We build bench-top assembly machines that pick and place small machined and moulded parts.
We need a two-jaw parallel pneumatic gripper for new machines and as a replacement on machines in the field.

1. Volume is 1,000 a year on a three-year contract. The price aim is 450 US dollars delivered.
2. Each jaw travels 6.35 mm, in 0.14 s each way. The jaws move equally, and the middle between them may wander by 0.2 mm at most.
3. Total grip is 107 N at 7 bar, at the tips of fingers up to 102 mm long. We grip parts from outside and from inside. The payload is 0.5 kg, held by friction alone (coefficient 0.2, safety factor 4).
4. Air comes through our own four-way valve at 0.3 to 7 bar, and the jaws must make their full stroke over that whole range. It is filtered and dried, but some condensate gets through. The machines stand indoors.
5. Without fingers, fittings and sensors, it must fit in 65 mm along the travel with jaws open, 35 mm across and 55 mm high. Mass is 170 g at most.
6. Our adapter plate has two M3 screws 31.75 mm apart on the centre line, and two 3 mm dowels at (12.7, -8) and (-12.7, 8) mm from the centre.
7. Hoses connect by M5 fittings with studs up to 3.5 mm long, all on one long side.
8. Each finger has two M3 screws 6.35 mm apart and two 2 mm dowels 12.7 mm apart, in one line. With jaws closed, their common middle lies 9.6 mm from the gripper's centre.
9. Our 3 mm inductive sensors clamp on the other long side, by two M3 screws 18.5 mm apart in a channel 9.7 mm wide. The gripper carries what they read.
10. Our technicians must be able to take out guide play and change seals with hand tools.
11. The maker should be a precision machine shop with turning, milling, grinding, gear cutting, sheet work and assembly, and with suppliers for castings, forgings, extrusions, mouldings, sintered parts, fasteners, heat treatment, coating and catalogue parts.

# The design

**Long fingers on a short jaw**

Half of 107 N is 53.5 N a jaw. Two friction faces at 0.2 and a safety factor of 4 hold 2 × 0.2 × 53.5 / 4 = 5.35 N, or 0.55 kg, so the grip covers the payload.

The harder load is the couple. The grip acts 102 mm below the finger face, while any drive acts some 11 mm above it. That puts about 6 Nm on a jaw little more than 20 mm long: the length limit leaves 65 / 2 - 6.35 = 26 mm a side with jaws closed. The guide decides this gripper more than the cylinder does.

**One cylinder above the jaws**

A 16 mm cylinder beside the guide needs about 22 mm with its walls, next to 20 mm of guide. That is 42 mm, and we have 35. So the cylinder stands above the jaws. Two smaller pistons in tandem would add a piston, a stroke and a sealed wall, about 14 mm, and pass the 55 mm height. Two opposed pistons of half the area have 1.41 times the rim to seal, which hurts at 0.3 bar. One piston it is.

The bore is 15.9 mm and the rod 4.95 mm. Closing uses the rod side: 0.7 × 179.3 = 125.5 N, less an estimated 11 N of seal drag, gives 115 N. With 98% assumed through the gearing, 112 N reaches the jaws. A 6 mm rod would leave 106 N. Opening gives 128 N at the piston and 63 N at each jaw, so gripping from inside is the worst load on the guide.

At 0.3 bar the piston has only 5.4 N to close. Thin-lipped seals, bent by 0.2 mm, should drag about 3 N. Sliding O-rings need a firm squeeze to cover their tolerances, so O-rings are used only where nothing slides.

**Keeping the jaws equal**

A 45° wedge would drive both jaws, but at a friction of 0.1 it passes on 82%, or 94 N. A larger bore would cure that, yet the faces that keep the jaws equal would still slide under full load and wear.

I use racks. The rod carries a rack on either side, each turns a pinion, and each pinion drives a rack on top of a jaw. The ratio is 1:1, and the rod's side forces cancel.

The pinions have module 0.5 and 28 teeth, so the pitch radius is 7 mm and a stroke turns them 54°. Each needs 57 N × 7 mm = 0.40 Nm to close. With 24 teeth the axes would come 1 mm lower and 1 mm further in, and the drillings for the rail screws would break into the bearing seats. If one jaw is blocked, a tooth takes 128 N: 128 / (5 × 0.5 × 0.35) = 146 MPa, which is easy for case-hardened 16MnCr5.

Closing puts about 110 N on each pinion shaft. Plain bushes at 0.1 friction would cost 0.1 × 110 × 2.38 / 7 = 3.7 N a jaw and bring the grip down to 105 N. So each shaft runs in two bought drawn-cup needle bearings, with its ground ends as inner raceways.

**Rollers in a V**

A plain slide fails here. On a 22 mm jaw at 0.1 friction, the couple's reactions leave about 22 N of a jaw's 56 N. The jaws need rolling guides.

Each jaw has a groove in either side, and each rail a 90° ridge that stands in it. Seven rollers of 1.5 × 2 mm lie on each flank of a groove at 2.3 mm pitch. Gripping outward, the couple is 63 × 113.3 = 7.1 Nm, and the end roller carries 7,140 × 6.9 / (2 × 148) × √2 = 235 N. That is 2,500 MPa in line contact, against a static limit of 4,000. A 1.5 mm ball would see about 10,000 MPa. If one finger takes the whole opening drive, the rollers reach 3,500 MPa.

The rollers travel half as far as the jaw, so their cage could creep. A rib in the jaw's groove and a screw head at the rail's end box the cage in, with 0.125 mm on either side, each time the jaws open.

The rail on the sensor side is the datum, on two dowels. The other has wider screw holes and can move in by 0.15 mm. Two screws with washers push it halfway out to its ends, and a set screw in a bridge pushes it in the middle. Nylon-tipped screws lock the first two.

**Materials and processes at 1,000 a year**

The body would weigh about 200 g in steel, so it is 7075-T6, estimated at 72 g. It is milled from bar and hard anodised. A casting would still need every bore, seat and thread cut.

Jaws and rails are 16MnCr5, milled, case-hardened and ground. The rod meets condensate, so it is hardened 420 stainless. The piston's screw meets it too, but is still blackened steel and must become stainless. Piston and cap are turned 6061-T6, and the rod's bush is turned phosphor bronze.

The price aim settles two things. The cylinder is bored straight into the body, with no liner. The roller cages are moulded in PA6: 56 slanted windows in every gripper are too many to mill.

The rail screws are a compromise. A rail is 3.8 mm thick, so M3 × 6 holds only 2.2 mm of thread, and the hole for M3 × 8 would leave 0.18 mm to a bearing seat. M3 × 7 holds 3.2 mm and leaves 1.0 mm. It is not a stock length, so we have 8,000 a year headed.

**Air and sensing**

Two M5 ports lead to the chambers through 0.8 mm orifices. A stroke in 0.14 s asks for 198.6 × 47 / 0.50 = 19 m/s of air in them, so they are wide enough, yet they still limit the piston's speed. The upper port opens the jaws and the lower one closes them. There are no wires inside. The sensors read a 3.2 mm square steel target on a spring pin in one jaw.

**Assembly and service**

The bush with its seal is pressed in from above, the rod comes up from below, and piston, cap and retaining ring follow from above. Then come the bearings of one side, the pinions with their shafts, and the other bearings. The datum rail, bridge, jaws, second rail and loaded cages come next. Preload is set before the second rail is tightened; the lock screws and the sensor target follow.

The piston and cap seals come out from above, once the ring is off and the piston's screw is undone. For the rod seal, the bridge, the second rail and the jaws must also come off so that the rod can leave downward, leaned 0.1 mm aside to pass the datum rail's ridge, and the preload must be set again.

**Check against the brief**

The wider rails and skirt asked for below under fingers are not yet in the model that follows, and it can't be released without them.

- Price: not costed, which must be done before release. The liner-free bore, moulded cages, bought bearings and rollers, and one drawing for both jaws serve it; the special screws do not.
- Stroke: just reached by calculation, with nothing to spare. Backlash can take up to 0.16 mm of it at each jaw, so 6.35 mm at the piston would leave only 6.19 mm. The rod bush is short enough for the piston to travel 6.61 mm, and with 0.1 mm assumed for tolerances each jaw still gets 6.61 - 0.16 - 0.1 = 6.35 mm. The tolerance chain from ring groove to bush has to be worked out. The longer stroke takes 0.13 mm more at either stop of a cage, and the cages are placed to keep their 0.125 mm of play, or they could halt the jaw early. Stroke and time are to be tested.
- Wander: 0.08 mm of backlash in each of two meshes gives 0.16 mm of the 0.2 allowed; tooth errors and bearing play come on top and have to be worked out. To be tested.
- Grip and payload: 112 N and 0.55 kg by calculation. To be tested, since seal drag and gear efficiency are estimates. The loaded guides' drag must still be worked out and taken off; only 5 N is spare.
- 102 mm fingers: missed, because of the rail screws. The rollers stay below their static limit before preload; what preload adds, and their fatigue life, must be worked out. The rail screws clamp with an estimated 1.3 to 2.2 kN, against an estimated pull of up to 1.2 kN. That margin is thin and must be tested, as must the bridge's thin hook. If one finger takes the whole opening drive, the pull doubles to 2.4 kN, and a rail could lift, work loose and let jaw and part fall. Even the lowest clamp must exceed the pull, but torque alone would take the highest to 2.2 × 2.4 / 1.3 = 4.1 kN, about the proof load of these M3 screws. So rails and skirt must also reach further out beyond the screws, which lessens the prying; how far, and what torque the body's short threads then bear, has to be worked out.
- Full stroke at 0.3 bar: to be tested, with guide preload set.
- Size: met as modelled, 57.7 × 30.3 × 46.7 mm over open jaws, bridge and target, against 65 × 35 × 55. Wider rails and skirt may add 4.7 mm across at most.
- Mass: estimated at 140 to 152 g of the 170 allowed, before rails and skirt are widened; what that adds must be worked out. To be weighed.
- Adapter plate, finger and sensor patterns: met, with screws 31.75, 6.35 and 18.5 mm apart and the dowels as asked. The finger dowels may enter only 2.2 mm; the buyer must be asked whether fingers in the field have longer ones.
- Ports: met for 3.5 mm studs with a gasket under the fitting; of the 4.5 mm tapped depth, 3.3 mm is full thread. The upper port's floor comes within 0.36 mm of the cap's seat, below the cap's seal, where both sides have the same pressure.
- Play adjustment and seal changes: met with hand tools for 0.15 mm of play and the piston and cap seals. Not shown for the rod seal, with its extra work: folding one in through the bush's 5 mm bore has to be tried.

Two more weak spots stay open. The piston lands on metal without bumpers, so heavy fingers may need bumpers or outside flow controls; the blow has to be worked out. The greased gearing has no seals, which suits only clean indoor use; the buyer must say whether chips or dust reach it.

design.py (build123d, millimetres) builds the pieces and their assembly, and ends with product, the parts list, where each made piece names the folder of its shop programs. Its other words: bodies: what moves as one, the first standing still; joins: how the copies of a body hold; joints: a tree, each at 0 in the pose drawn; flexible: thin and springy; stops: copies that meet at the end of a range; couples: gears, screws, belts and cables; order: each copy with the way it comes from, and how far; show: about six seconds of the product at work; stands: false if it is held, hung or bolted down; mounted: what a wall, door or bench holds; planet: wheels on a carrier; yearly: how many are made in a year; spec: the ratings, loads, sizes and flows of such a product; drives: what moves each axis; tools: tool points with their payload.

FILE: design.py
from collections import namedtuple
from math import acos, atan, cos, degrees, pi, radians, sin, sqrt, tan

from build123d import *


# A drilled hole with a coned mouth: finished to d over depth (tapped or reamed), its drill runs on to drill_depth.
Bore = namedtuple("Bore", "d depth drill drill_depth mouth")
DRILL_POINT = 140
PITCH = {2: 0.4, 3: 0.5, 5: 0.8}
EDGE, CORNER_R = 0.25, 0.4  # broken edges, and the upright corners of rails and bridge
LEAD_IN = 0.3
STROKE = 6.61  # the piston's; it leaves each jaw 6.35 after 0.16 of backlash and 0.1 of tolerances


def tapped(d, full, mouth):
    """A blind thread that is full to that depth: the bottoming tap's lead runs 1.5 pitches further, and the drill 1.5 more."""
    return Bore(d, full + 1.5 * PITCH[d], d - PITCH[d], full + 3 * PITCH[d], mouth)


# Body
HEIGHT = 46.7
BODY_L, BODY_W, SKIRT_W = 50.8, 25.4, 20.3
BODY_Z = 9.0  # the face that carries the rails
NECK_L, NECK_R, NECK_EDGE = 38.0, 4.5, 0.5
FLARE_Z, FLARE_R, FLARE_ANGLE = 32.8, 6.0, 45
COVE_Z, COVE_R = 26.5, 5.0
SLOT_W, SLOT_Z = 6.8, 12.15
RELIEF_W, RELIEF_Z = 9.2, 10.45
POCKET_L, POCKET_W, POCKET_Z = 42.0, 5.8, 26.0  # its walls and floor hold a pinion within reach of its shaft's lead-in
CHANNEL_W, CHANNEL_DEPTH, SENSOR_Z = 9.7, 0.2, 15.4
SENSOR_X = (-3.5, -22.0)  # 2 x M3 for the clamps of 3 mm inductive sensors
SENSOR_HOLE = Bore(3, 4.5, 2.5, 5.4, 3.4)
MOUNT_AT = [(-15.875, 0), (15.875, 0)]  # mounting face: 2 x M3, 1.25 in apart
MOUNT_HOLE = Bore(3, 8, 2.5, 9.5, 3.6)
LOCATE_AT = [(12.7, -8), (-12.7, 8)]  # 2 x 3 H7 for the adapter plate's dowels
LOCATE_HOLE = Bore(3, 5, 2.8, 6, 3.6)
PORT_X, PORT_Z = -7.4, (41.2, 31.54)
PORT = tapped(5, 3.3, 5.6)  # M5 x 0.8 for push-in fittings with studs to 3.5 long, as deep as the cylinder's wall allows
AIRWAY_D, AIRWAY_X, AIRWAY_END_Y = 0.8, -6.0, -4.3  # orifices, which keep the piston under 0.5 m/s without flow controls
AIRWAY_Z = (41.7, 30.64)  # the upper one notches the cap's shoulder, above the piston's rim; the landed piston leaves the lower one open

# Cylinder
BORE_D, FLOOR_Z = 15.9, 29.9
CAP_SEAT_D, CAP_SEAT_Z = 17.0, 41.95
SEAL_LEAD, SEAL_LEAD_ANGLE = 0.25, 30
THROAT_D, THROAT_Z = BORE_D + 2 * SEAL_LEAD, 41.25  # its lead-in lies above the piston seal's travel; the upper airway ends here, where the seal goes in untouched
MOUTH_D = 18.0  # wider than the cap's seat, so that the cap's seal passes the ring's groove untouched
RING_GROOVE_D, RING_GROOVE_W, RING_GROOVE_TOP = 19.0, 1.1, 45.6  # DIN 472 for an 18 bore
MOUTH_Z = RING_GROOVE_TOP - RING_GROOVE_W
RING_T = 1.0
CAP_D, CAP_Z = CAP_SEAT_D - 0.06, 42.0
CAP_T = RING_GROOVE_TOP - RING_T - CAP_Z
CAP_GROOVE_D, STATIC_GLAND_W, CAP_EDGE = 15.4, 1.35, 0.1
CAP_BOSS_D, CAP_BOSS_H = 8.0, 1.8  # a hub to grip, inside the ring's lugs
PISTON_D, PISTON_T, PISTON_Z = BORE_D - 0.08, 3.6, 37.5
PISTON_HUB_D, PISTON_H = 9.0, CAP_Z - PISTON_Z
PISTON_GROOVE_D, GLAND_W = 11.9, 2.0
PISTON_SOCKET_D, PISTON_SOCKET = 5.0, 2.4
SOCKET_GROOVE_D, SOCKET_GROOVE_Z = 6.55, 1.25  # its seal shuts the way past the piston's screw
PISTON_HOLE_D, PISTON_SINK_D, PISTON_SCREW_SUNK = 3.2, 6.72, 0.1
BUSH_SEAT_D, BUSH_Z, ROD_HOLE_D = 11.0, 27.2, 8.0
BUSH_D, BUSH_BORE, BUSH_GROOVE_D = BUSH_SEAT_D + 0.04, 5.0, 7.6
BUSH_H = PISTON_Z - STROKE - BUSH_Z  # the piston lands on it when the jaws are open
SEAL_W, SEAL_LIP = 1.8, 0.2  # sliding seals have thin lips, bent by so much: together they drag about 3 N at 0.3 bar, where the piston has 5.4
CAP_SEAL, SOCKET_SEAL = (15, 1), (5, 1)  # static O-rings, bore x cord

# Gearing
MODULE, TEETH, PRESSURE_ANGLE, BACKLASH = 0.5, 28, 20, 0.08
PITCH_R, TOOTH_PITCH = MODULE * TEETH / 2, pi * MODULE
PINION_W, HUB_D, HUB_H = 5.0, 11.0, 0.35  # the hubs run between the pocket's walls
PINION_L, PINION_BORE, RECESS_D = PINION_W + 2 * HUB_H, 5.2, 7.0

# Pinion axes: the shafts are the needles' inner raceways
AXIS_X, AXIS_Z = 10.35, 18.3
SHAFT_D, SHAFT_L = 4.76, 19.05
SHAFT_SEAT_D = PINION_BORE + 0.015  # only the seat is tight; the raceway ahead of it passes the pinion's bore freely
COLLAR_D, COLLAR_W = 6.5, 0.8  # it ends the pressing, in the pinion's recess
SHAFT_SEAT_END = PINION_L / 2 - COLLAR_W
SHAFT_NECK_W, SHAFT_NECK = 0.8, 0.1  # run-outs for the grinding wheel beside the collar
CUP_D, CUP_W, CUP_SUNK = 8.73, 6.35, 0.35  # B-34 drawn cup
CUP_SEAT_D, CUP_SEAT_EDGE = 8.7, 0.3  # tight for aluminium

# Rack rod
ROD_D, ROD_NECK_D, ROD_NECK_TOP = BUSH_BORE - 0.05, 4.5, 27.2  # it passes between the pinions, to come out downward
ROD_PITCH_X, ROD_RACK_W = AXIS_X - PITCH_R, 5.0
ROD_GAPS = [AXIS_Z + k * TOOTH_PITCH for k in range(-2, 6)]
ROD_TOP = PISTON_Z + PISTON_SOCKET
ROD_HOLE = tapped(3, 4.5, 3.2)

# Guides: each rail's 90 degree ridge stands in a groove of the jaws, with a row of rollers on either flank
RAIL_T, TAKE_UP = 3.8, 0.15
RIDGE_Y, RAIL_IN = 2.25, 2.4  # where the ridge's flanks would meet, and its flat crest
RAIL_OUT = SKIRT_W / 2 + TAKE_UP  # the rail stands proud of the skirt by what the preload screws can take up
RAIL_Z, ROLLER_Z = BODY_Z - RAIL_T, BODY_Z - RAIL_T / 2
SCREW_Y, SCREW_PITCH = 7.75, 12.7
SCREW_X = [SCREW_PITCH * (k - 1.5) for k in range(4)]
DOWEL_X = (-SCREW_PITCH, SCREW_PITCH)
RAIL_SCREW_L, PRELOAD_SCREW_L, LOCK_SCREW_L, END_SCREW_L = 7, 6, 5, 3
BUTTON_D, BUTTON_H, BUTTON_RIM, BUTTON_TOP_D, BUTTON_R = 5.7, 1.65, 0.25, 2.4, 3.6  # the M3 head of ISO 7380
BUTTON_KEY, BUTTON_KEY_DEPTH = 2, 1.1
RAIL_SCREW_HOLE = tapped(3, RAIL_SCREW_L - RAIL_T, 3.2)  # as deep as the bearing seats and sensor holes allow; its screw is tightened to 1.0 N m
RAIL_DOWEL_HOLE = Bore(2.99, 3.7, 2.8, 4.22, 3.6)  # press fit for ISO 2338 3 m6 dowels
FIXED_CLEAR_D, ADJUST_CLEAR_D = 3.2, 3.4
DOWEL_D, DOWEL_L = 3.0, 8.0
DOWEL_SLOT_X, DOWEL_SLOT_L = DOWEL_X[1], 3.2  # inside its round mouth, one of the rail's dowel holes is a slot, which takes up errors of pitch
PRELOAD_Z = 11.2
PRELOAD_HOLE = Bore(3, 8, 2.5, 9, 3.4)  # tapped through into the slot
WASHER_BORE, WASHER_D, WASHER_T = 3.2, 7.0, 0.5  # ISO 7089 M3; it overlaps the adjustable rail and pushes it in
WASHER_LEAN = degrees(atan(TAKE_UP / (PRELOAD_Z + WASHER_D / 2 - BODY_Z + EDGE)))  # from the skirt out to the rail's edge
LOCK_TIP_D, LOCK_TIP_L = 1.5, 1.0  # the lock screw's nylon tip bears on the preload screw's thread
LOCK_HOLE_D, LOCK_HOLE_DEPTH = 2.0, 1.5  # the tip's way through the body
END_Y, END_HEAD_D = 4.9, 4.7  # in the solid of the ridge; the screw's head stops the cage
END_HOLE = tapped(2, END_SCREW_L + 0.2, 2.2)
JAW_T = 5.5
ROLLER_D, ROLLER_L, ROLLER_EDGE = 1.5, 2.0, 0.08
ROLLER_PITCH, STATIONS, FIRST_ROLLER_X = 2.3, 7, 6.77
ROLLER_X = [FIRST_ROLLER_X + k * ROLLER_PITCH for k in range(STATIONS)]
ROLLER_ALONG = 1.2  # from the ridge's apex along its flank to a roller's middle
GROOVE_Y = RIDGE_Y - ROLLER_D * sqrt(2)  # where the flanks of the jaw's groove would meet
GROOVE_FLOOR_Y, GROOVE_FLOOR_W, ROOT_W = 0.8, 2.0, 0.4  # a relief for the grinding wheel at the root of each flank
STOP_X, STOP_Y, STOP_R = 5.0, 1.55, 0.75  # a rib left on the groove's floor, which meets the cage's keel
CAGE_X, CAGE_L = 4.17, 17.8
CAGE_PLAY, CAGE_LEG = 0.15, 2.85  # clear of both raceways; how far a leg reaches along the flank
WINDOW_PLAY, WINDOW_MOUTH, LIP_L = 0.05, 1.4, 0.95  # a roller snaps in between its window's lips, and stays there
WINDOW_L = ROLLER_L + 2 * WINDOW_PLAY
CAGE_FLOAT = BODY_L / 2 - CAGE_X - CAGE_L - STROKE / 2  # open jaws box each cage in between rib and end screw, which sets back its creep
KEEL_X, KEEL_L, KEEL_W = STOP_X + STROKE / 2 + CAGE_FLOAT, 12.0, 1.2

# Jaws
JAW_IN, JAW_OUT, JAW_R, JAW_EDGE = 0.15, 22.25, 0.5, 0.35
NOTCH_X, NOTCH_Z = 2.5, 2.2
JAW_PITCH_Z = AXIS_Z - PITCH_R
JAW_H = JAW_PITCH_Z + MODULE
JAW_GAPS = [AXIS_X + k * TOOTH_PITCH for k in range(-5, 7)]
FINGER_X = 9.6  # finger face: 2 x M3, 0.25 in apart, and 2 x 2 H7, 0.5 in apart
FINGER_SCREW_X = (FINGER_X - 3.175, FINGER_X + 3.175)
FINGER_DOWEL_X = (FINGER_X - 6.35, FINGER_X + 6.35)
FINGER_HOLE = Bore(3, 4, 2.5, 4.8, 3.2)
FINGER_DOWEL_HOLE = Bore(2, NOTCH_Z, 1.9, 2.8, 2.2)  # the inner one grazes the notch, so a dowel stops short of the bridge
JAW_END_Z, JAW_END_HOLE = 2.2, Bore(3, 3.2, 2.5, 4, 3.3)
PIN_D, PIN_L, PIN_Z, PIN_DEPTH = 1.6, 16.0, 3.1, 2.5  # the sensor target's spring pin
TARGET_A, TARGET_L = 3.2, 5.0

# Bridge
BRIDGE_W, BRIDGE_Z, BRIDGE_TOP = 4.6, 2.4, 8.7
BRIDGE_FRONT, BRIDGE_BACK, BRIDGE_GAP = -14.0, 11.6, 0.25
BRIDGE_SET_Z, BRIDGE_SET_HOLE = 5.7, Bore(3, 4.6, 2.5, 5.4, 3.4)
BRIDGE_CLEAR_D, TAP_EDGE = 2.2, 0.2
BRIDGE_SCREW_L, BRIDGE_SET_L, PISTON_SCREW_L = 6, 3, 6

# Type label, left blank
LABEL_L, LABEL_H, LABEL_T, LABEL_R, LABEL_Z = 22.2, 12.7, 0.1, 2.5, 38.5

UP = (Align.CENTER, Align.CENTER, Align.MIN)
DOWN = (Align.CENTER, Align.CENTER, Align.MAX)


def point_length(d):
    return d / 2 / tan(radians(DRILL_POINT / 2))


def turned(outline):
    """A solid of revolution about z from (radius, z) corners."""
    with BuildPart() as solid:
        with BuildSketch(Plane.XZ):
            Polygon(*outline, align=None)
        revolve(axis=Axis.Z)
    return solid.part


def drilled(d, depth):
    """What a drill takes out below z = 0."""
    return turned([(0, 0), (d / 2, 0), (d / 2, -depth), (0, -depth - point_length(d))])


def bored(hole):
    """What a Bore takes out below z = 0."""
    r, core = hole.d / 2, hole.drill / 2
    return turned([(0, 0), (hole.mouth / 2, 0), (r, r - hole.mouth / 2), (r, -hole.depth), (core, -hole.depth),
                   (core, -hole.drill_depth), (0, -hole.drill_depth - point_length(hole.drill))])


def sunk_through(d, length, edge):
    """A through hole from z = 0 down to -length, with both mouths chamfered."""
    r = d / 2
    return turned([(0, 0), (r + edge, 0), (r, -edge), (r, edge - length), (r + edge, -length), (0, -length)])


def facing(at, normal):
    return Location(Plane(at, z_dir=normal))


def tooth_gap():
    """A rack's gap about its pitch line y = 0, open toward +y."""
    slope, half = tan(radians(PRESSURE_ANGLE)), TOOTH_PITCH / 4
    root, top = -1.25 * MODULE, 1.2 * MODULE
    with BuildSketch() as gap:
        Polygon((-half - root * slope, root), (half + root * slope, root), (half + top * slope, top), (-half - top * slope, top), align=None)
    return gap.sketch


def vee_point(along, off):
    """(y, z above the ridge's crest) of the point that lies so far along the ridge's upper flank, and so far off it toward the jaw."""
    return RIDGE_Y + (along - off) / sqrt(2), (along + off) / sqrt(2)


def on_flank(leg, along, off):
    """That point on the upper (1) or lower (-1) flank, as a place whose z runs along the flank."""
    y, z = vee_point(along, off)
    return Pos(0, y, leg * z) * Rot(45 * leg - 90, 0, 0)


def lead_ins(x, end, off, way, start):
    """What chamfers both flanks of a raceway at its end x. They lie so far off the ridge's, and their metal on that side."""
    with BuildPart() as wedges:
        for leg in (1, -1):
            with BuildSketch(Plane(Pos(x, 0, ROLLER_Z) * on_flank(leg, start, off))):
                Polygon((0, 0), (-end * EDGE, 0), (0, -leg * way * EDGE), align=None)
            extrude(amount=RAIL_T, dir=(0, 1, leg))
    return wedges.part


def flare(angle):
    """A point of the blend under the neck: how far it stands out from the neck's wall, and its height."""
    return FLARE_R * (1 - cos(radians(angle))), FLARE_Z - FLARE_R * sin(radians(angle))


def shoulder_cut():
    """What is milled away beside the neck at the +x end: the flare's profile, led round both corners."""
    reach, (out, z) = 12, flare(FLARE_ANGLE)
    cx, cy = NECK_L / 2 - NECK_R, BODY_W / 2 - NECK_R
    with BuildSketch(Plane.XZ.offset(-cy)) as profile:
        with BuildLine(Pos(NECK_L / 2, 0)):
            ThreePointArc(flare(0), flare(FLARE_ANGLE / 2), (out, z))
            Polyline((out, z), (reach, z - (reach - out) / tan(radians(FLARE_ANGLE))), (reach, HEIGHT + 1), (0, HEIGHT + 1), flare(0))
        make_face()
    with BuildPart() as cut:
        revolve(profile.sketch, Axis((cx, cy, 0), (0, 0, 1)), 90)
        mirror(about=Plane.XZ)
        extrude(profile.sketch, amount=2 * cy, dir=(0, -1, 0))
    return cut.part


def cove_centre_z():
    return COVE_Z - sqrt(COVE_R ** 2 - (COVE_R - (BODY_W - SKIRT_W) / 2) ** 2)


def plan_corners():
    """The body's outline from below; its corners are cut so that the skirt's upright edges are broken."""
    cut = (BODY_W - SKIRT_W) / 2 + EDGE
    x, y = BODY_L / 2, BODY_W / 2
    return [(x, y - cut), (x - cut, y), (cut - x, y), (-x, y - cut), (-x, cut - y), (cut - x, -y), (x - cut, -y), (x, cut - y)]


def make_body():
    lead = SEAL_LEAD / tan(radians(SEAL_LEAD_ANGLE))
    mouth, seat, throat, bore, bush = MOUTH_D / 2, CAP_SEAT_D / 2, THROAT_D / 2, BORE_D / 2, BUSH_SEAT_D / 2
    with BuildPart() as body:
        with BuildSketch(Plane.XY.offset(BODY_Z)):
            Polygon(*plan_corners(), align=None)
        extrude(amount=HEIGHT - BODY_Z)
        with PolarLocations(0, 2):
            add(shoulder_cut(), mode=Mode.SUBTRACT)
        chamfer(body.faces().sort_by(Axis.Z)[-1].edges(), NECK_EDGE)
        # Coves and skirt
        with BuildSketch(Plane.YZ):
            with Locations(*[(side * (SKIRT_W / 2 + COVE_R), cove_centre_z()) for side in (-1, 1)]):
                Circle(COVE_R)
                Rectangle(2 * COVE_R, HEIGHT, align=(Align.CENTER, Align.MAX))
        extrude(amount=BODY_L, both=True, mode=Mode.SUBTRACT)
        chamfer(body.faces().sort_by(Axis.Z)[0].edges(), EDGE)
        # Stepped slot for jaws and cages, and the channel that locates the sensor clamps
        with BuildSketch(Plane.YZ):
            Rectangle(SLOT_W, 2 * SLOT_Z)
            Rectangle(RELIEF_W, 2 * RELIEF_Z)
            with Locations((SKIRT_W / 2, SENSOR_Z)):
                Rectangle(2 * CHANNEL_DEPTH, CHANNEL_W)
        extrude(amount=BODY_L, both=True, mode=Mode.SUBTRACT)
        # Gear pocket
        with BuildSketch():
            SlotOverall(POCKET_L, POCKET_W)
        extrude(amount=POCKET_Z, mode=Mode.SUBTRACT)
        with BuildSketch(Plane.XY.offset(SLOT_Z)):
            SlotOverall(POCKET_L + 2 * LEAD_IN, POCKET_W + 2 * LEAD_IN)
        extrude(amount=2 * LEAD_IN, taper=45, mode=Mode.SUBTRACT)
        # Cylinder: mouth, cap seat, throat, bore, bush seat and the way for the rod
        add(turned([(0, HEIGHT), (mouth + SEAL_LEAD, HEIGHT), (mouth, HEIGHT - lead), (mouth, MOUTH_Z),
                    (seat + SEAL_LEAD, MOUTH_Z), (seat, MOUTH_Z - lead), (seat, CAP_SEAT_Z), (throat, CAP_SEAT_Z), (throat, THROAT_Z),
                    (bore, THROAT_Z - lead), (bore, FLOOR_Z), (bush + LEAD_IN, FLOOR_Z), (bush, FLOOR_Z - LEAD_IN), (bush, BUSH_Z),
                    (ROD_HOLE_D / 2, BUSH_Z), (ROD_HOLE_D / 2, POCKET_Z - 1), (0, POCKET_Z - 1)]), mode=Mode.SUBTRACT)
        with Locations((0, 0, RING_GROOVE_TOP)):
            Cylinder(RING_GROOVE_D / 2, RING_GROOVE_W, align=DOWN, mode=Mode.SUBTRACT)
        # Bearing seats, in line through both walls
        with Locations(*[facing((side * AXIS_X, -SKIRT_W / 2 - EDGE, AXIS_Z), (0, -1, 0)) for side in (-1, 1)]):
            add(sunk_through(CUP_SEAT_D, SKIRT_W + 2 * EDGE, CUP_SEAT_EDGE + EDGE), mode=Mode.SUBTRACT)
        # Ports and airways
        with Locations(*[facing((PORT_X, -BODY_W / 2, z), (0, -1, 0)) for z in PORT_Z]):
            add(bored(PORT), mode=Mode.SUBTRACT)
        with Locations(*[facing((AIRWAY_X, -BODY_W / 2, z), (0, -1, 0)) for z in AIRWAY_Z]):
            add(drilled(AIRWAY_D, BODY_W / 2 + AIRWAY_END_Y), mode=Mode.SUBTRACT)
        # Ways for the lock screws' tips
        with Locations(*[facing((x, -SCREW_Y, BODY_Z), (0, 0, -1)) for x in DOWEL_X]):
            add(drilled(LOCK_HOLE_D, LOCK_HOLE_DEPTH), mode=Mode.SUBTRACT)
        # Tapped and reamed holes
        for hole, places, normal in (
                (MOUNT_HOLE, [(x, y, HEIGHT) for x, y in MOUNT_AT], (0, 0, 1)),
                (LOCATE_HOLE, [(x, y, HEIGHT) for x, y in LOCATE_AT], (0, 0, 1)),
                (RAIL_SCREW_HOLE, [(x, side * SCREW_Y, BODY_Z) for x in SCREW_X for side in (-1, 1)], (0, 0, -1)),
                (RAIL_DOWEL_HOLE, [(x, SCREW_Y, BODY_Z) for x in DOWEL_X], (0, 0, -1)),
                (PRELOAD_HOLE, [(x, -SKIRT_W / 2, PRELOAD_Z) for x in DOWEL_X], (0, -1, 0)),
                (SENSOR_HOLE, [(x, SKIRT_W / 2 - CHANNEL_DEPTH, SENSOR_Z) for x in SENSOR_X], (0, 1, 0))):
            with Locations(*[facing(at, normal) for at in places]):
                add(bored(hole), mode=Mode.SUBTRACT)
    return body.part


def rail_blank(clear_d):
    """A rail as it lies on the +y side, with its ridge, screw holes and the threads for the end screws."""
    with BuildPart() as rail:
        with BuildSketch(Plane.XY.offset(RAIL_Z)):
            with Locations((0, (RAIL_IN + RAIL_OUT) / 2)):
                RectangleRounded(BODY_L, RAIL_OUT - RAIL_IN, CORNER_R)
        extrude(amount=RAIL_T)
        chamfer(rail.edges().filter_by(Axis.Z, reverse=True), EDGE)
        with BuildSketch(Plane.YZ):
            with Locations((RIDGE_Y, ROLLER_Z)):
                Rectangle(BODY_W, BODY_W, rotation=-45, align=Align.MIN)
        extrude(amount=BODY_L, both=True, mode=Mode.INTERSECT)
        for end in (-1, 1):
            add(lead_ins(end * BODY_L / 2, end, 0, -1, 0), mode=Mode.SUBTRACT)
        with Locations(*[(x, SCREW_Y, BODY_Z) for x in SCREW_X]):
            Hole(clear_d / 2, RAIL_T)
        with Locations(*[facing((end * BODY_L / 2, END_Y, ROLLER_Z), (end, 0, 0)) for end in (-1, 1)]):
            add(bored(END_HOLE), mode=Mode.SUBTRACT)
    return rail.part


def make_fixed_rail():
    with BuildPart() as rail:
        add(rail_blank(FIXED_CLEAR_D))
        with Locations(*[(x, SCREW_Y, BODY_Z) for x in DOWEL_X]):
            add(sunk_through(DOWEL_D, RAIL_T, EDGE), mode=Mode.SUBTRACT)
        with BuildSketch(Plane.XY.offset(RAIL_Z)):
            with Locations((DOWEL_SLOT_X, SCREW_Y)):
                SlotOverall(DOWEL_SLOT_L, DOWEL_D)
        extrude(amount=RAIL_T, mode=Mode.SUBTRACT)
        with Locations((0, SCREW_Y, BODY_Z)):  # M2 for the bridge
            add(sunk_through(2, RAIL_T, TAP_EDGE), mode=Mode.SUBTRACT)
    return rail.part


def make_adjustable_rail():
    with BuildPart() as rail:
        add(rail_blank(ADJUST_CLEAR_D))
        with Locations(*[(x, SCREW_Y, BODY_Z) for x in DOWEL_X]):  # M3 for the lock screws
            add(sunk_through(3, RAIL_T, TAP_EDGE), mode=Mode.SUBTRACT)
    return rail.part


def jaw_groove():
    """What is cut from the jaw's +y side: two flanks with their reliefs and lead-ins, and the floor as far as the cage's stop."""
    root = GROOVE_FLOOR_W / 2
    with BuildPart() as groove:
        with BuildSketch(Plane.YZ.shift_origin((0, 0, ROLLER_Z))):
            Polygon((STOP_Y, 0), (JAW_T, 0), (JAW_T, JAW_T - GROOVE_Y), (GROOVE_Y + root, root), (GROOVE_FLOOR_Y, root),
                    (GROOVE_FLOOR_Y, root - ROOT_W), (STOP_Y, root - ROOT_W), align=None)
            mirror(about=Plane.XZ)
        extrude(amount=BODY_L)
        with BuildSketch(Plane.XZ.offset(-GROOVE_FLOOR_Y)):
            with Locations((STOP_X + JAW_OUT / 2, ROLLER_Z)):
                SlotOverall(JAW_OUT, 2 * STOP_R)
        extrude(amount=-JAW_T)
        for x, end in ((NOTCH_X, -1), (JAW_OUT, 1)):
            add(lead_ins(x, end, ROLLER_D, 1, -EDGE))
    return groove.part


def make_jaw():
    with BuildPart() as jaw:
        with BuildSketch():
            with Locations(((JAW_IN + JAW_OUT) / 2, 0)):
                RectangleRounded(JAW_OUT - JAW_IN, JAW_T, JAW_R)
        extrude(amount=JAW_H)
        chamfer(jaw.edges().filter_by(Axis.Z, reverse=True), JAW_EDGE)
        # Notch for the bridge, and the rack
        with BuildSketch(Plane.XZ):
            with Locations((NOTCH_X, NOTCH_Z)):
                Rectangle(2 * NOTCH_X, JAW_H, align=(Align.MAX, Align.MIN))
            with Locations(*[(x, JAW_PITCH_Z) for x in JAW_GAPS]):
                add(tooth_gap())
        extrude(amount=JAW_T, both=True, mode=Mode.SUBTRACT)
        add(jaw_groove(), mode=Mode.SUBTRACT)
        add(mirror(jaw_groove(), Plane.XZ, mode=Mode.PRIVATE), mode=Mode.SUBTRACT)
        for hole, places in ((FINGER_HOLE, FINGER_SCREW_X), (FINGER_DOWEL_HOLE, FINGER_DOWEL_X)):
            with Locations(*[facing((x, 0, 0), (0, 0, -1)) for x in places]):
                add(bored(hole), mode=Mode.SUBTRACT)
        with Locations(facing((JAW_OUT, 0, JAW_END_Z), (1, 0, 0))):
            add(bored(JAW_END_HOLE), mode=Mode.SUBTRACT)
        with Locations(facing((FINGER_X, -JAW_T / 2, PIN_Z), (0, -1, 0))):
            add(drilled(PIN_D, PIN_DEPTH), mode=Mode.SUBTRACT)
    return jaw.part


def make_bridge():
    with BuildPart() as bridge:
        with BuildSketch(Plane.XY.offset(BRIDGE_Z)):
            with Locations((0, (BRIDGE_FRONT + BRIDGE_BACK) / 2)):
                RectangleRounded(BRIDGE_W, BRIDGE_BACK - BRIDGE_FRONT, CORNER_R)
        extrude(amount=BRIDGE_TOP - BRIDGE_Z)
        chamfer(bridge.edges().filter_by(Axis.Z, reverse=True), EDGE)
        with Locations((0, -BRIDGE_GAP / 2, RAIL_Z)):
            Box(2 * BRIDGE_W, 2 * RAIL_OUT + BRIDGE_GAP, RAIL_T, align=UP, mode=Mode.SUBTRACT)
        with Locations(facing((0, BRIDGE_FRONT, BRIDGE_SET_Z), (0, -1, 0))):
            add(bored(BRIDGE_SET_HOLE), mode=Mode.SUBTRACT)
        with Locations((0, SCREW_Y, RAIL_Z)):
            Hole(BRIDGE_CLEAR_D / 2, RAIL_Z)
    return bridge.part


def flank(r):
    """The point at radius r on the upper flank of the tooth that lies along +x."""
    base = PITCH_R * cos(radians(PRESSURE_ANGLE))
    involute = lambda a: tan(a) - a
    angle = (TOOTH_PITCH / 2 - BACKLASH) / (2 * PITCH_R) + involute(radians(PRESSURE_ANGLE)) - involute(acos(min(base / r, 1)))
    return Vector(r * cos(angle), r * sin(angle))


def make_pinion():
    root, tip = PITCH_R - 1.25 * MODULE, PITCH_R + MODULE
    upper = [flank(r) for r in (root, PITCH_R - 0.7 * MODULE, PITCH_R, PITCH_R + MODULE / 2, tip)]
    lower = [Vector(p.X, -p.Y) for p in upper]
    with BuildSketch() as tooth:
        with BuildLine():
            for side in (upper, lower):
                Line(side[0], side[1])
                Spline(*side[1:])
            ThreePointArc(upper[-1], (tip, 0), lower[-1])
            Line(upper[0], lower[0])
        make_face()
    with BuildPart() as pinion:
        with BuildSketch():
            Circle(root)
            with PolarLocations(0, TEETH):
                add(tooth.sketch)
        extrude(amount=PINION_W / 2, both=True)
        Cylinder(HUB_D / 2, PINION_L)
        Cylinder(RECESS_D / 2, PINION_L, mode=Mode.SUBTRACT)
        Cylinder(RECESS_D / 2, 2 * SHAFT_SEAT_END)
        with Locations((0, 0, SHAFT_SEAT_END)):
            add(sunk_through(PINION_BORE, 2 * SHAFT_SEAT_END, LEAD_IN), mode=Mode.SUBTRACT)
    return pinion.part


def make_pinion_shaft():
    r, seat, collar, end = SHAFT_D / 2, SHAFT_SEAT_D / 2, COLLAR_D / 2, SHAFT_L / 2
    lead = (seat - r) / tan(radians(SEAL_LEAD_ANGLE))
    with BuildPart() as shaft:
        add(turned([(0, -end), (r - LEAD_IN, -end), (r, LEAD_IN - end), (r, -SHAFT_SEAT_END - lead), (seat, -SHAFT_SEAT_END),
                    (seat, SHAFT_SEAT_END), (collar, SHAFT_SEAT_END), (collar, PINION_L / 2), (r, PINION_L / 2),
                    (r, end - LEAD_IN), (r - LEAD_IN, end), (0, end)]))
        with BuildSketch(Plane.XZ):
            with Locations((seat - SHAFT_NECK, SHAFT_SEAT_END - SHAFT_NECK_W), (r - SHAFT_NECK, PINION_L / 2)):
                Rectangle(collar, SHAFT_NECK_W, align=Align.MIN)
        revolve(axis=Axis.Z, mode=Mode.SUBTRACT)
    return shaft.part


def make_rack_rod():
    r, neck = ROD_D / 2, ROD_NECK_D / 2
    lead = SEAL_LEAD / tan(radians(SEAL_LEAD_ANGLE))
    with BuildPart() as rod:
        with Locations((0, 0, ROD_GAPS[0])):
            Box(2 * (ROD_PITCH_X + MODULE), ROD_RACK_W, ROD_GAPS[-1] - ROD_GAPS[0], align=UP)
        with BuildSketch(Plane.XZ):
            with Locations(*[Pos(side * ROD_PITCH_X, z) * Rot(0, 0, -90 * side) for z in ROD_GAPS for side in (-1, 1)]):
                add(tooth_gap())
        extrude(amount=ROD_RACK_W, both=True, mode=Mode.SUBTRACT)
        add(turned([(0, ROD_GAPS[-1]), (neck, ROD_GAPS[-1]), (neck, ROD_NECK_TOP), (r, ROD_NECK_TOP),
                    (r, ROD_TOP - lead), (r - SEAL_LEAD, ROD_TOP), (0, ROD_TOP)]))
        with Locations((0, 0, ROD_TOP)):
            add(bored(ROD_HOLE), mode=Mode.SUBTRACT)
    return rod.part


def make_piston():
    sink = PISTON_SINK_D / 2 + PISTON_SCREW_SUNK
    with BuildPart() as piston:
        Cylinder(PISTON_D / 2, PISTON_T, align=UP)
        chamfer(piston.edges().filter_by(GeomType.CIRCLE), EDGE)
        Cylinder(PISTON_HUB_D / 2, PISTON_H, align=UP)
        with BuildSketch(Plane.XZ):
            with Locations((PISTON_GROOVE_D / 2, PISTON_T / 2)):
                Rectangle(GLAND_W, GLAND_W, align=(Align.MIN, Align.CENTER))
        revolve(axis=Axis.Z, mode=Mode.SUBTRACT)
        socket, hole = PISTON_SOCKET_D / 2, PISTON_HOLE_D / 2
        add(turned([(0, 0), (socket + LEAD_IN, 0), (socket, LEAD_IN), (socket, PISTON_SOCKET), (hole, PISTON_SOCKET),
                    (hole, PISTON_H - sink + hole), (sink, PISTON_H), (0, PISTON_H)]), mode=Mode.SUBTRACT)
        with Locations((0, 0, SOCKET_GROOVE_Z)):
            Cylinder(SOCKET_GROOVE_D / 2, STATIC_GLAND_W, mode=Mode.SUBTRACT)
    return piston.part


def make_cap():
    with BuildPart() as cap:
        Cylinder(CAP_D / 2, CAP_T, align=UP)
        chamfer(cap.faces().sort_by(Axis.Z)[0].edges(), CAP_EDGE)
        Cylinder(CAP_BOSS_D / 2, CAP_T + CAP_BOSS_H, align=UP)
        chamfer(cap.faces().sort_by(Axis.Z)[-1].edges(), EDGE)
        with BuildSketch(Plane.XZ):
            with Locations((CAP_GROOVE_D / 2, CAP_T / 2)):
                Rectangle(STATIC_GLAND_W, STATIC_GLAND_W, align=(Align.MIN, Align.CENTER))
        revolve(axis=Axis.Z, mode=Mode.SUBTRACT)
    return cap.part


def make_rod_bush():
    with BuildPart() as bush:
        Cylinder(BUSH_D / 2, BUSH_H, align=UP)
        chamfer(bush.edges().filter_by(GeomType.CIRCLE), LEAD_IN)
        with Locations((0, 0, BUSH_H)):
            add(sunk_through(BUSH_BORE, BUSH_H, EDGE), mode=Mode.SUBTRACT)
        with Locations((0, 0, BUSH_H / 2)):
            Cylinder(BUSH_GROOVE_D / 2, GLAND_W, mode=Mode.SUBTRACT)
    return bush.part


def cage_window():
    """The room for a roller that lies along z. The lips on one face hold one end of it and those on the other face the other, so that no lip is an undercut."""
    with BuildPart() as window:
        Box(ROLLER_D + 2 * WINDOW_PLAY, ROLLER_D, WINDOW_L)
        with BuildSketch(Plane.YZ):
            with PolarLocations(0, 2):
                Polygon((0, WINDOW_L / 2 - LIP_L), (LIP_L, WINDOW_L / 2), (0, WINDOW_L / 2), align=None)
        extrude(amount=ROLLER_PITCH, both=True, mode=Mode.SUBTRACT)
        Box(WINDOW_MOUTH, ROLLER_D, WINDOW_L)
        Cylinder(ROLLER_D / 2 + WINDOW_PLAY, WINDOW_L)
    return window.part


def make_roller_cage():
    """A V-shaped strip as it lies on the +y side, with the ridge's crest at z = 0."""
    back, front = STOP_Y + CAGE_PLAY, RAIL_IN - CAGE_PLAY
    rail_side, jaw_side = vee_point(CAGE_LEG, CAGE_PLAY), vee_point(CAGE_LEG, ROLLER_D - CAGE_PLAY)
    with BuildPart() as cage:
        with BuildSketch(Plane.YZ.offset(CAGE_X)):
            Polygon((back, 0), (front, 0), (front, rail_side[1] - rail_side[0] + front), rail_side, jaw_side,
                    (back, jaw_side[1] - jaw_side[0] + back), align=None)
        extrude(amount=CAGE_L)
        with Locations(*[Pos(x, 0, 0) * on_flank(1, ROLLER_ALONG, ROLLER_D / 2) for x in ROLLER_X]):
            add(cage_window(), mode=Mode.SUBTRACT)
        mirror(about=Plane.XY)
        with BuildSketch(Plane.XZ.offset(-back)):
            with Locations((KEEL_X + KEEL_L / 2, 0)):
                SlotOverall(KEEL_L, KEEL_W)
        extrude(amount=STOP_Y - GROOVE_FLOOR_Y)
    return cage.part


def make_sensor_target():
    with BuildPart() as target:
        with BuildSketch():
            RectangleRounded(TARGET_A, TARGET_A, LEAD_IN)
            Circle(PIN_D / 2, mode=Mode.SUBTRACT)
        extrude(amount=-TARGET_L)
    return target.part


def make_rail_screw():
    """Class 10.9, in a length between the stock ones: 6 holds too little thread, and the hole for 8 would almost reach the bearing seats."""
    return button_screw(RAIL_SCREW_L)


# Bought pieces

def shank(d, length):
    tip = 0.12 * d
    return turned([(0, 0), (d / 2, 0), (d / 2, tip - length), (d / 2 - tip, -length), (0, -length)])


def key_socket(across, top, depth):
    with BuildPart() as socket:
        with BuildSketch(Plane.XY.offset(top)):
            RegularPolygon(across / 2, 6, major_radius=False)
        extrude(amount=-depth)
    return socket.part


def button_screw(length):
    rim, top = (BUTTON_D / 2, BUTTON_RIM), (BUTTON_TOP_D / 2, BUTTON_H)
    with BuildPart() as screw:
        with BuildSketch(Plane.XZ):
            with BuildLine():
                Polyline(top, (0, BUTTON_H), (0, 0), (BUTTON_D / 2, 0), rim)
                RadiusArc(rim, top, -BUTTON_R)
            make_face()
        revolve(axis=Axis.Z)
        add(shank(3, length))
        add(key_socket(BUTTON_KEY, BUTTON_H, BUTTON_KEY_DEPTH), mode=Mode.SUBTRACT)
    return screw.part


def make_preload_screw():
    return button_screw(PRELOAD_SCREW_L)


def make_bridge_set_screw():
    with BuildPart() as screw:
        add(shank(3, BRIDGE_SET_L))
        add(key_socket(1.5, 0, 0.39 * BRIDGE_SET_L), mode=Mode.SUBTRACT)
    return screw.part


def make_lock_screw():
    with BuildPart() as screw:
        add(shank(3, LOCK_SCREW_L))
        Cylinder(LOCK_TIP_D / 2, LOCK_SCREW_L + LOCK_TIP_L, align=DOWN)
        add(key_socket(1.5, 0, 2), mode=Mode.SUBTRACT)
    return screw.part


def make_piston_screw():
    with BuildPart() as screw:
        add(turned([(0, 0), (PISTON_SINK_D / 2, 0), (1.5, 1.5 - PISTON_SINK_D / 2), (1.5, 0.3 - PISTON_SCREW_L),
                    (1.2, -PISTON_SCREW_L), (0, -PISTON_SCREW_L)]))
        add(key_socket(2, 0, 1.3), mode=Mode.SUBTRACT)
    return screw.part


def make_bridge_screw():
    with BuildPart() as screw:
        Cylinder(1.9, 1.2, align=UP)
        fillet(screw.faces().sort_by(Axis.Z)[-1].edges(), 0.5)
        add(shank(2, BRIDGE_SCREW_L))
        add(key_socket(1.3, 1.2, 0.9), mode=Mode.SUBTRACT)
    return screw.part


def make_end_screw():
    with BuildPart() as screw:
        Cylinder(END_HEAD_D / 2, 0.8, align=UP)
        fillet(screw.faces().sort_by(Axis.Z)[-1].edges(), 0.45)
        add(shank(2, END_SCREW_L))
        with BuildSketch(Plane.XY.offset(0.8)):
            Rectangle(1.6, 0.35)
            Rectangle(0.35, 1.6)
        extrude(amount=-0.6, mode=Mode.SUBTRACT)
    return screw.part


def make_ring(bore, outside, thickness):
    with BuildPart() as ring:
        Cylinder(outside / 2, thickness, align=UP)
        Hole(bore / 2)
    return ring.part


def make_pin(d, length, edge, centred=False):
    with BuildPart() as pin:
        Cylinder(d / 2, length, align=Align.CENTER if centred else UP)
        chamfer(pin.edges().filter_by(GeomType.CIRCLE), edge)
    return pin.part


def make_spring_pin():
    with BuildPart() as pin:
        add(make_pin(PIN_D, PIN_L, 0.15))
        Hole(PIN_D / 2 - 0.3)
    return pin.part


def make_piston_seal():
    # A heel on the groove's floor and a lip toward each chamber; as sold, not as bent in the bore
    floor, wall, half = PISTON_GROOVE_D / 2, BORE_D / 2, SEAL_W / 2
    upper = [(floor - SEAL_LIP / 2, half), (floor + 0.8, half), (floor + 1.1, 0.15), (wall - 0.1, half), (wall + SEAL_LIP, half)]
    return turned([*upper, (wall - 0.65, 0), *[(r, -z) for r, z in reversed(upper)]])


def make_rod_seal():
    # A U-cup that opens toward the chamber; as sold, not as bent in its groove
    rod, floor, half = ROD_D / 2, BUSH_GROOVE_D / 2, SEAL_W / 2
    side = [(0.15, -half), (-SEAL_LIP, half), (0.05, half), (0.55, -0.4)]  # how far in from its wall, and how high
    return turned([*[(floor - r, z) for r, z in side], *[(rod + r, z) for r, z in reversed(side)]])


def make_o_ring(bore, cord):
    # Round as sold, not as squeezed in its groove
    with BuildPart() as ring:
        Torus((bore + cord) / 2, cord / 2)
    return ring.part


def make_retaining_ring():
    with BuildPart() as ring:
        with BuildSketch():
            Circle(RING_GROOVE_D / 2)
            with Locations((0, 0.45)):
                Circle(RING_GROOVE_D / 2 - 1.75, mode=Mode.SUBTRACT)
            with PolarLocations(7.1, 2, 66, 96):
                Circle(1.8)
                Circle(1, mode=Mode.SUBTRACT)
            Rectangle(3, RING_GROOVE_D, align=(Align.CENTER, Align.MIN), mode=Mode.SUBTRACT)
        extrude(amount=RING_T)
    return ring.part


def make_needle_bearing():
    wall, lip, needle, needles = 0.55, 5.05, 1.46, 13
    with BuildPart() as bearing:
        Cylinder(CUP_D / 2, CUP_W)
        fillet(bearing.edges().filter_by(GeomType.CIRCLE), 0.6)
        Cylinder(CUP_D / 2 - wall, CUP_W - 2 * wall, mode=Mode.SUBTRACT)
        Hole(lip / 2)
        with PolarLocations((SHAFT_D + 0.02 + needle) / 2, needles):
            Cylinder(needle / 2, CUP_W - 1.5 * wall)
    return bearing.part


def make_label():
    with BuildPart() as label:
        with BuildSketch(Plane.XZ):
            RectangleRounded(LABEL_L, LABEL_H, LABEL_R)
        extrude(amount=-LABEL_T)
    return label.part

if __name__ == "__main__":
    jaw, pinion, shaft, cage = make_jaw(), make_pinion(), make_pinion_shaft(), make_roller_cage()
    roller, bearing = make_pin(ROLLER_D, ROLLER_L, ROLLER_EDGE, centred=True), make_needle_bearing()
    washer = make_ring(WASHER_BORE, WASHER_D, WASHER_T)
    rail_screw, preload_screw, lock_screw = make_rail_screw(), make_preload_screw(), make_lock_screw()
    end_screw, dowel = make_end_screw(), make_pin(DOWEL_D, DOWEL_L, 0.3)
    SIDES = (1, -1)
    halves = [Rot(0, 0, 0), Rot(0, 0, 180)]
    axes = [Pos(side * AXIS_X, 0, AXIS_Z) * Rot(90, 0, 0) for side in SIDES]
    tracks = [half * Pos(0, 0, ROLLER_Z) * Rot(turn, 0, 0) for half in halves for turn in (0, 180)]
    washer_seat = Pos(0, -RAIL_OUT, BODY_Z - EDGE) * Rot(90 - WASHER_LEAN, 0, 0) * Pos(0, PRELOAD_Z - BODY_Z + EDGE, 0)
    assembly = Compound(children=[
        Pos(0, 0, 0) * make_body(),  # Body-1
        Pos(0, 0, BUSH_Z) * make_rod_bush(),  # Rod bush-1
        Pos(0, 0, BUSH_Z + BUSH_H / 2) * make_rod_seal(),  # Rod seal-1
        Pos(0, 0, 0) * make_rack_rod(),  # Rack rod-1
        Pos(0, 0, PISTON_Z) * make_piston(),  # Piston-1
        Pos(0, 0, PISTON_Z + PISTON_T / 2) * make_piston_seal(),  # Piston seal-1
        Pos(0, 0, PISTON_Z + SOCKET_GROOVE_Z) * make_o_ring(*SOCKET_SEAL),  # Socket seal-1
        Pos(0, 0, CAP_Z - PISTON_SCREW_SUNK) * make_piston_screw(),  # Piston screw-1
        Pos(0, 0, CAP_Z) * make_cap(),  # Cap-1
        Pos(0, 0, CAP_Z + CAP_T / 2) * make_o_ring(*CAP_SEAL),  # Cap seal-1
        Pos(0, 0, CAP_Z + CAP_T) * make_retaining_ring(),  # Retaining ring-1
        *[axis * pinion for axis in axes],  # Pinion
        *[axis * shaft for axis in axes],  # Pinion shaft
        *[axis * Pos(0, 0, side * (SKIRT_W / 2 - CUP_SUNK - CUP_W / 2)) * bearing for axis in axes for side in SIDES],  # Needle bearing
        halves[0] * make_fixed_rail(),  # Fixed rail-1
        halves[1] * make_adjustable_rail(),  # Adjustable rail-1
        *[Pos(x, SCREW_Y, BODY_Z + RAIL_DOWEL_HOLE.depth - DOWEL_L) * dowel for x in DOWEL_X],  # Dowel
        *[Pos(x, side * SCREW_Y, RAIL_Z) * Rot(180, 0, 0) * rail_screw for side in SIDES for x in SCREW_X],  # Rail screw
        *[Pos(x, -SCREW_Y, PRELOAD_Z - PRELOAD_HOLE.d / 2 - LOCK_TIP_L - LOCK_SCREW_L) * Rot(180, 0, 0) * lock_screw for x in DOWEL_X],  # Lock screw
        *[Pos(x, 0, 0) * washer_seat * washer for x in DOWEL_X],  # Preload washer
        *[Pos(x, -RAIL_OUT - WASHER_T, PRELOAD_Z) * Rot(90, 0, 0) * preload_screw for x in DOWEL_X],  # Preload screw
        Pos(0, 0, 0) * make_bridge(),  # Bridge-1
        Pos(0, SCREW_Y, BRIDGE_Z) * Rot(180, 0, 0) * make_bridge_screw(),  # Bridge screw-1
        Pos(0, -RAIL_OUT - BRIDGE_SET_L, BRIDGE_SET_Z) * Rot(90, 0, 0) * make_bridge_set_screw(),  # Bridge set screw-1
        *[half * jaw for half in halves],  # Jaw
        *[track * cage for track in tracks],  # Roller cage
        *[track * Pos(x, 0, 0) * on_flank(leg, ROLLER_ALONG, ROLLER_D / 2) * roller for track in tracks for leg in SIDES for x in ROLLER_X],  # Roller
        *[half * Pos(BODY_L / 2, side * END_Y, ROLLER_Z) * Rot(0, 90, 0) * end_screw for half in halves for side in SIDES],  # End screw
        Pos(-FINGER_X, JAW_T / 2 - PIN_DEPTH, PIN_Z) * Rot(-90, 0, 0) * make_spring_pin(),  # Target pin-1
        Pos(-FINGER_X, JAW_T / 2 - PIN_DEPTH + PIN_L, PIN_Z) * Rot(-90, 0, 0) * make_sensor_target(),  # Sensor target-1
        Pos(0, BODY_W / 2, LABEL_Z) * make_label(),  # Label-1
    ])


def copies(name, *numbers):
    return [f"{name}-{n}" for n in numbers]


def male(d, length):
    return [{"male": True, "d": d, "pitch": PITCH[d], "from": [0, 0, 0], "to": [0, 0, -length]}]


NICKEL, BLACK, BRIGHT = "#b9b1a9 steel", "blackened steel", "steel"
BAR, GRIP = 7, 107  # supply, and the rated grip of both jaws together in N
FINGER_L, STROKE_TIME = 102, 0.14  # the longest finger; seconds to open or close
SEAL_DRAG = 11  # N, an estimate for both greased sliding seals at full pressure
CLOSING_FORCE = round(BAR / 10 * pi / 4 * (BORE_D ** 2 - ROD_D ** 2) - SEAL_DRAG)  # 115 N; the gearing passes on 98%, half to each jaw
OPENING_FORCE = round(BAR / 10 * pi / 4 * BORE_D ** 2 - SEAL_DRAG)
SWING = degrees(STROKE / PITCH_R)
HANDS = {"right": (1, 1), "left": (2, -1)}  # copy number, way along x
CAGES = {f"{hand} cage {k}": (hand, 2 * (n - 1) + k) for hand, (n, way) in HANDS.items() for k in (1, 2)}
ROLLERS = 2 * STATIONS
ROLLERS_OF = {n: copies("Roller", *range(ROLLERS * (n - 1) + 1, ROLLERS * n + 1)) for n in range(1, 5)}


def roller_hinge(cage, k):
    """Roller k of a cage turns about its own slanted axis, forward as the jaw opens."""
    hand, n = CAGES[cage]
    way, side = HANDS[hand][1], (-1) ** (n + 1)
    leg = side if k < STATIONS else -side
    name, (y, z) = ROLLERS_OF[n][k].lower(), vee_point(ROLLER_ALONG, ROLLER_D / 2)
    return {"name": name, "type": "hinge", "on": cage, "moves": name, "at": [way * ROLLER_X[k % STATIONS], way * side * y, ROLLER_Z + leg * z],
            "axis": [0, way * leg * sqrt(0.5), side * sqrt(0.5)]}


product = {
    "name": "RP-50PM parallel pneumatic gripper",
    "yearly": 1000,
    "pieces": {
        "Body": {"folder": "body", "material": "aluminium 7075-T6", "finish": "#b3ae9b anodised aluminium"},
        "Fixed rail": {"folder": "fixed_rail", "material": "case-hardening steel 16MnCr5", "finish": NICKEL},
        "Adjustable rail": {"folder": "adjustable_rail", "material": "case-hardening steel 16MnCr5", "finish": NICKEL},
        "Jaw": {"folder": "jaw", "material": "case-hardening steel 16MnCr5", "finish": NICKEL},
        "Bridge": {"folder": "bridge", "material": "alloy steel 42CrMo4", "finish": NICKEL},
        "Pinion": {"folder": "pinion", "material": "case-hardening steel 16MnCr5", "finish": BRIGHT},
        "Pinion shaft": {"folder": "pinion_shaft", "material": "bearing steel 100Cr6", "finish": BRIGHT},
        "Rack rod": {"folder": "rack_rod", "material": "stainless steel 420", "finish": BRIGHT},
        "Piston": {"folder": "piston", "material": "aluminium 6061-T6", "finish": "anodised aluminium"},
        "Cap": {"folder": "cap", "material": "aluminium 6061-T6", "finish": "anodised aluminium"},
        "Rod bush": {"folder": "rod_bush", "material": "phosphor bronze", "finish": "bronze"},
        "Roller cage": {"folder": "roller_cage", "material": "PA6", "finish": "#c9a070 plastic"},
        "Sensor target": {"folder": "sensor_target", "material": "mild steel S235", "finish": NICKEL},
        "Rail screw": {"folder": "rail_screw", "material": "bolt steel 23MnB4", "finish": BLACK, "threads": male(3, RAIL_SCREW_L)},
        "Needle bearing": {"bought": "drawn cup needle bearing B-34, full complement, 4.76 x 8.73 x 6.35", "material": "bearing steel 100Cr6", "finish": BRIGHT},
        "Roller": {"bought": "hardened bearing roller 1.5 x 2", "material": "bearing steel 100Cr6", "finish": BRIGHT},
        "Retaining ring": {"bought": "internal retaining ring (circlip) DIN 472 18 x 1", "material": "spring steel", "finish": BLACK, "flexible": True},
        "Piston seal": {"bought": "double-acting pneumatic lip seal 15.9 x 11.9 x 1.8", "material": "rubber NBR"},
        "Rod seal": {"bought": "pneumatic U-cup lip seal 5 x 7.6 x 1.8", "material": "rubber NBR"},
        "Socket seal": {"bought": "ORING 5x1", "material": "rubber NBR"},
        "Cap seal": {"bought": "ORING 15x1", "material": "rubber NBR"},
        "Piston screw": {"bought": "ISO10642 M3x6", "finish": BLACK},
        "Preload screw": {"bought": "ISO7380 M3x6", "finish": BLACK},
        "Preload washer": {"bought": "ISO7089 M3", "finish": "stainless steel"},
        "Lock screw": {"bought": "nylon tip set screw M3 x 5", "material": "steel", "finish": BLACK, "threads": male(3, LOCK_SCREW_L)},
        "Bridge set screw": {"bought": "ISO4026 M3x3", "finish": BLACK},
        "Bridge screw": {"bought": "low head socket screw M2 x 6", "material": "steel", "finish": BLACK, "threads": male(2, BRIDGE_SCREW_L)},
        "End screw": {"bought": "wafer head cross recess screw M2 x 3", "material": "steel", "finish": "nickel", "threads": male(2, END_SCREW_L)},
        "Dowel": {"bought": "ISO2338 3x8"},
        "Target pin": {"bought": "coiled spring pin 1.6 x 16", "material": "spring steel", "finish": "#6b645e steel"},
        "Label": {"bought": "blank self-adhesive polyester label 22.2 x 12.7", "material": "PET", "finish": "white plastic"},
    },
    "bodies": {
        "frame": ["Body-1"],
        "piston": ["Piston-1", "Rack rod-1", "Piston seal-1", "Socket seal-1", "Piston screw-1"],
        **{f"{hand} pinion": [f"Pinion-{n}", f"Pinion shaft-{n}"] for hand, (n, way) in HANDS.items()},
        "right jaw": ["Jaw-1"],
        "left jaw": ["Jaw-2", "Target pin-1", "Sensor target-1"],
        **{name: [f"Roller cage-{n}"] for name, (hand, n) in CAGES.items()},
        **{roller.lower(): [roller] for n in ROLLERS_OF for roller in ROLLERS_OF[n]},
    },
    "joins": [
        ["Rod bush-1", "Body-1", "press"],  # pressed in with retaining compound, which seals the seat
        *[[bearing, "Body-1", "press"] for bearing in copies("Needle bearing", 1, 2, 3, 4)],
        *[[f"Pinion shaft-{n}", f"Pinion-{n}", "press"] for n in (1, 2)],
        *[[dowel, "Body-1", "press"] for dowel in copies("Dowel", 1, 2)],
        ["Target pin-1", "Jaw-2", "press"],
        ["Target pin-1", "Sensor target-1", "press"],
        ["Label-1", "Body-1", "glue"],
    ],
    "joints": [
        {"name": "piston", "type": "slide", "on": "frame", "moves": "piston", "at": [0, 0, PISTON_Z], "axis": [0, 0, -1], "range": [0, STROKE]},
        *[{"name": f"{hand} pinion", "type": "hinge", "on": "frame", "moves": f"{hand} pinion", "at": [way * AXIS_X, 0, AXIS_Z], "axis": [0, -way, 0], "range": [0, SWING]}
          for hand, (n, way) in HANDS.items()],
        *[{"name": f"{hand} jaw", "type": "slide", "on": "frame", "moves": f"{hand} jaw", "at": [way * FINGER_X, 0, ROLLER_Z], "axis": [way, 0, 0], "range": [0, STROKE]}
          for hand, (n, way) in HANDS.items()],
        *[{"name": name, "type": "slide", "on": "frame", "moves": name, "at": [HANDS[hand][1] * ROLLER_X[STATIONS // 2], HANDS[hand][1] * (-1) ** (n + 1) * RIDGE_Y, ROLLER_Z],
           "axis": [HANDS[hand][1], 0, 0], "range": [0, STROKE / 2]} for name, (hand, n) in CAGES.items()],
        *[roller_hinge(name, k) for name in CAGES for k in range(ROLLERS)],
    ],
    "stops": [
        {"joint": "piston", "at": 0, "between": ["Piston-1", "Cap-1"]},
        {"joint": "piston", "at": STROKE, "between": ["Piston-1", "Rod bush-1"]},
    ],
    "couples": [
        *[{"follows": f"{hand} pinion", "drive": "piston", "ratio": SWING / STROKE, "between": [f"Pinion-{n}", "Rack rod-1"]} for hand, (n, way) in HANDS.items()],
        *[{"follows": f"{hand} jaw", "drive": f"{hand} pinion", "ratio": STROKE / SWING, "between": [f"Jaw-{n}", f"Pinion-{n}"]} for hand, (n, way) in HANDS.items()],
        # The rollers roll between jaw and rail, so their cage goes half as far as the jaw
        *[{"follows": name, "drive": f"{hand} jaw", "ratio": 0.5, "between": [ROLLERS_OF[n][STATIONS // 2], "Fixed rail-1" if n in (1, 4) else "Adjustable rail-1"], "friction": True, "planet": True}
          for name, (hand, n) in CAGES.items()],
        *[{"follows": roller.lower(), "drive": f"{hand} jaw", "ratio": degrees(1 / ROLLER_D), "between": [roller, f"Jaw-{HANDS[hand][0]}"], "friction": True, "planet": True}
          for hand, n in CAGES.values() for roller in ROLLERS_OF[n]],
    ],
    # Supply: air at 0.3 to 7 bar from an outside four-way valve; the upper port opens, the lower port closes. There are no electrics.
    # A cylinder has no overload: rated is its closing stroke and peak its opening stroke
    "drives": [{"joint": "piston", "by": ["Body-1", "Piston-1"], "rated": CLOSING_FORCE, "peak": OPENING_FORCE, "speed": round(STROKE / STROKE_TIME)}],
    "tools": [{"on": "Jaw-1", "at": [FINGER_X, 0, 0], "payload_kg": 0.5}],
    "order": [
        {"put": ["Body-1"]},
        {"group": "gland", "steps": [{"put": ["Rod bush-1"]}, {"put": ["Rod seal-1"], "from": [0, 0, 1], "travel": 5}]},
        {"put": ["@gland"], "from": [0, 0, 1], "travel": 25},
        {"put": ["Rack rod-1"], "from": [0, 0, -1], "travel": 35},
        {"group": "piston", "steps": [
            {"put": ["Piston-1"]},
            {"put": ["Piston seal-1"], "from": [0, 0, 1], "travel": 5},
            {"put": ["Socket seal-1"], "from": [0, 0, -1], "travel": 5}]},
        {"put": ["@piston"], "from": [0, 0, 1], "travel": 12},
        {"put": ["Piston screw-1"], "from": [0, 0, 1], "travel": 15},
        {"group": "cap", "steps": [{"put": ["Cap-1"]}, {"put": ["Cap seal-1"], "from": [0, 0, 1], "travel": 5}]},
        {"put": ["@cap"], "from": [0, 0, 1], "travel": 8},
        {"put": ["Retaining ring-1"], "from": [0, 0, 1], "travel": 5},
        # From here on the body stands on its mounting face. Drawn cups may not bear on a shoulder: their punch stops on the body's face
        {"put": copies("Needle bearing", 2, 4), "from": [0, 1, 0], "travel": 12},
        # A pinion lies on the pocket's floor, in mesh with the rod; its shaft picks it up, and is led by the far bearing before the seat grips
        *[step for n, way in HANDS.values() for step in (
            {"put": [f"Pinion-{n}"], "path": [[way * 2.4 * MODULE, 0, 0], [0, 0, -20]]},
            {"put": [f"Pinion shaft-{n}"], "from": [0, -1, 0], "travel": 25})],
        {"put": copies("Needle bearing", 1, 3), "from": [0, -1, 0], "travel": 12},
        {"put": copies("Dowel", 1, 2), "from": [0, 0, -1], "travel": 8},
        {"put": ["Fixed rail-1"], "from": [0, 0, -1], "travel": 8},
        {"put": copies("Rail screw", 1, 2, 3, 4), "from": [0, 0, -1], "travel": 10},
        {"put": ["Bridge-1"], "from": [0, 0, -1], "travel": 8},
        {"put": ["Bridge screw-1"], "from": [0, 0, -1], "travel": 8},
        {"put": copies("Jaw", 1, 2), "path": [[0, -0.5, 0], [0, 0, -15]]},
        {"put": ["Adjustable rail-1"], "from": [1, 0, 0], "travel": 55},
        # These four stay loose until the preload is set, and are tightened just before the lock screws
        {"put": copies("Rail screw", 5, 6, 7, 8), "from": [0, 0, -1], "travel": 10},
        # The rollers are snapped into their cage, one leg at a time
        *[step for name, (hand, n) in CAGES.items() for side in [(-1) ** (n + 1)] for step in (
            {"group": name, "steps": [{"put": [f"Roller cage-{n}"]},
                                      {"put": ROLLERS_OF[n][:STATIONS], "from": [0, -HANDS[hand][1] * side, side], "travel": 4},
                                      {"put": ROLLERS_OF[n][STATIONS:], "from": [0, -HANDS[hand][1] * side, -side], "travel": 4}]},
            {"put": [f"@{name}"], "from": [HANDS[hand][1], 0, 0], "travel": 24})],
        {"put": copies("End screw", 1, 2), "from": [1, 0, 0], "travel": 5},
        {"put": copies("End screw", 3, 4), "from": [-1, 0, 0], "travel": 5},
        {"put": copies("Preload washer", 1, 2), "from": [0, -1, 0], "travel": 5},
        {"put": copies("Preload screw", 1, 2), "from": [0, -1, 0], "travel": 8},
        {"put": ["Bridge set screw-1"], "from": [0, -1, 0], "travel": 6},
        {"put": copies("Lock screw", 1, 2), "from": [0, 0, -1], "travel": 8},
        {"put": ["Target pin-1"], "from": [0, 1, 0], "travel": 16},
        {"put": ["Sensor target-1"], "from": [0, 1, 0], "travel": 8},
        {"put": ["Label-1"], "from": [0, 1, 0], "travel": 5},
    ],
    "show": [
        {"move": {"piston": STROKE}, "seconds": 1.2},
        {"move": {"piston": 0}, "seconds": 1.2},
        {"move": {"piston": STROKE}, "seconds": 0.8},
        {"move": {"piston": STROKE / 3}, "seconds": 0.8},
        {"move": {"piston": STROKE}, "seconds": 0.8},
        {"move": {"piston": 0}, "seconds": 1.2},
    ],
    "stands": False,
    "mounted": ["Body-1"],
    "spec": {
        "grams": 140,
        "size": [None, None, HEIGHT],
        "mates": [["Body-1", "M5"], ["Body-1", "M3"], ["Jaw-1", "M3"]],
        # One piston drives both jaws; rated is one jaw's share of it
        "work": [{"drive": "piston", "by": "fluid", "out": "right jaw", "travel": STROKE, "newtons": GRIP / 2, "rated": CLOSING_FORCE / 2}],
        # The grip acts at the tips of the longest fingers, which the user makes
        "loads": [{"in": "Body-1", "bar": BAR},
                  *[{"on": f"Jaw-{n}", "newtons": GRIP / 2, "way": [way, 0, 0], "at": [way * FINGER_X, 0, -FINGER_L]} for n, way in HANDS.values()]],
        # A way of 0.7 fills and vents a chamber within the stroke time
        "flows": [{"of": "air", "bar": BAR, "in": [PORT_X, 1 - BODY_W / 2, port], "out": [0, BORE_D / 2 - 1.5, chamber], "bore": 0.7}
                  for port, chamber in zip(PORT_Z, (CAP_Z - 0.4, FLOOR_Z + 0.6))],
    },
}
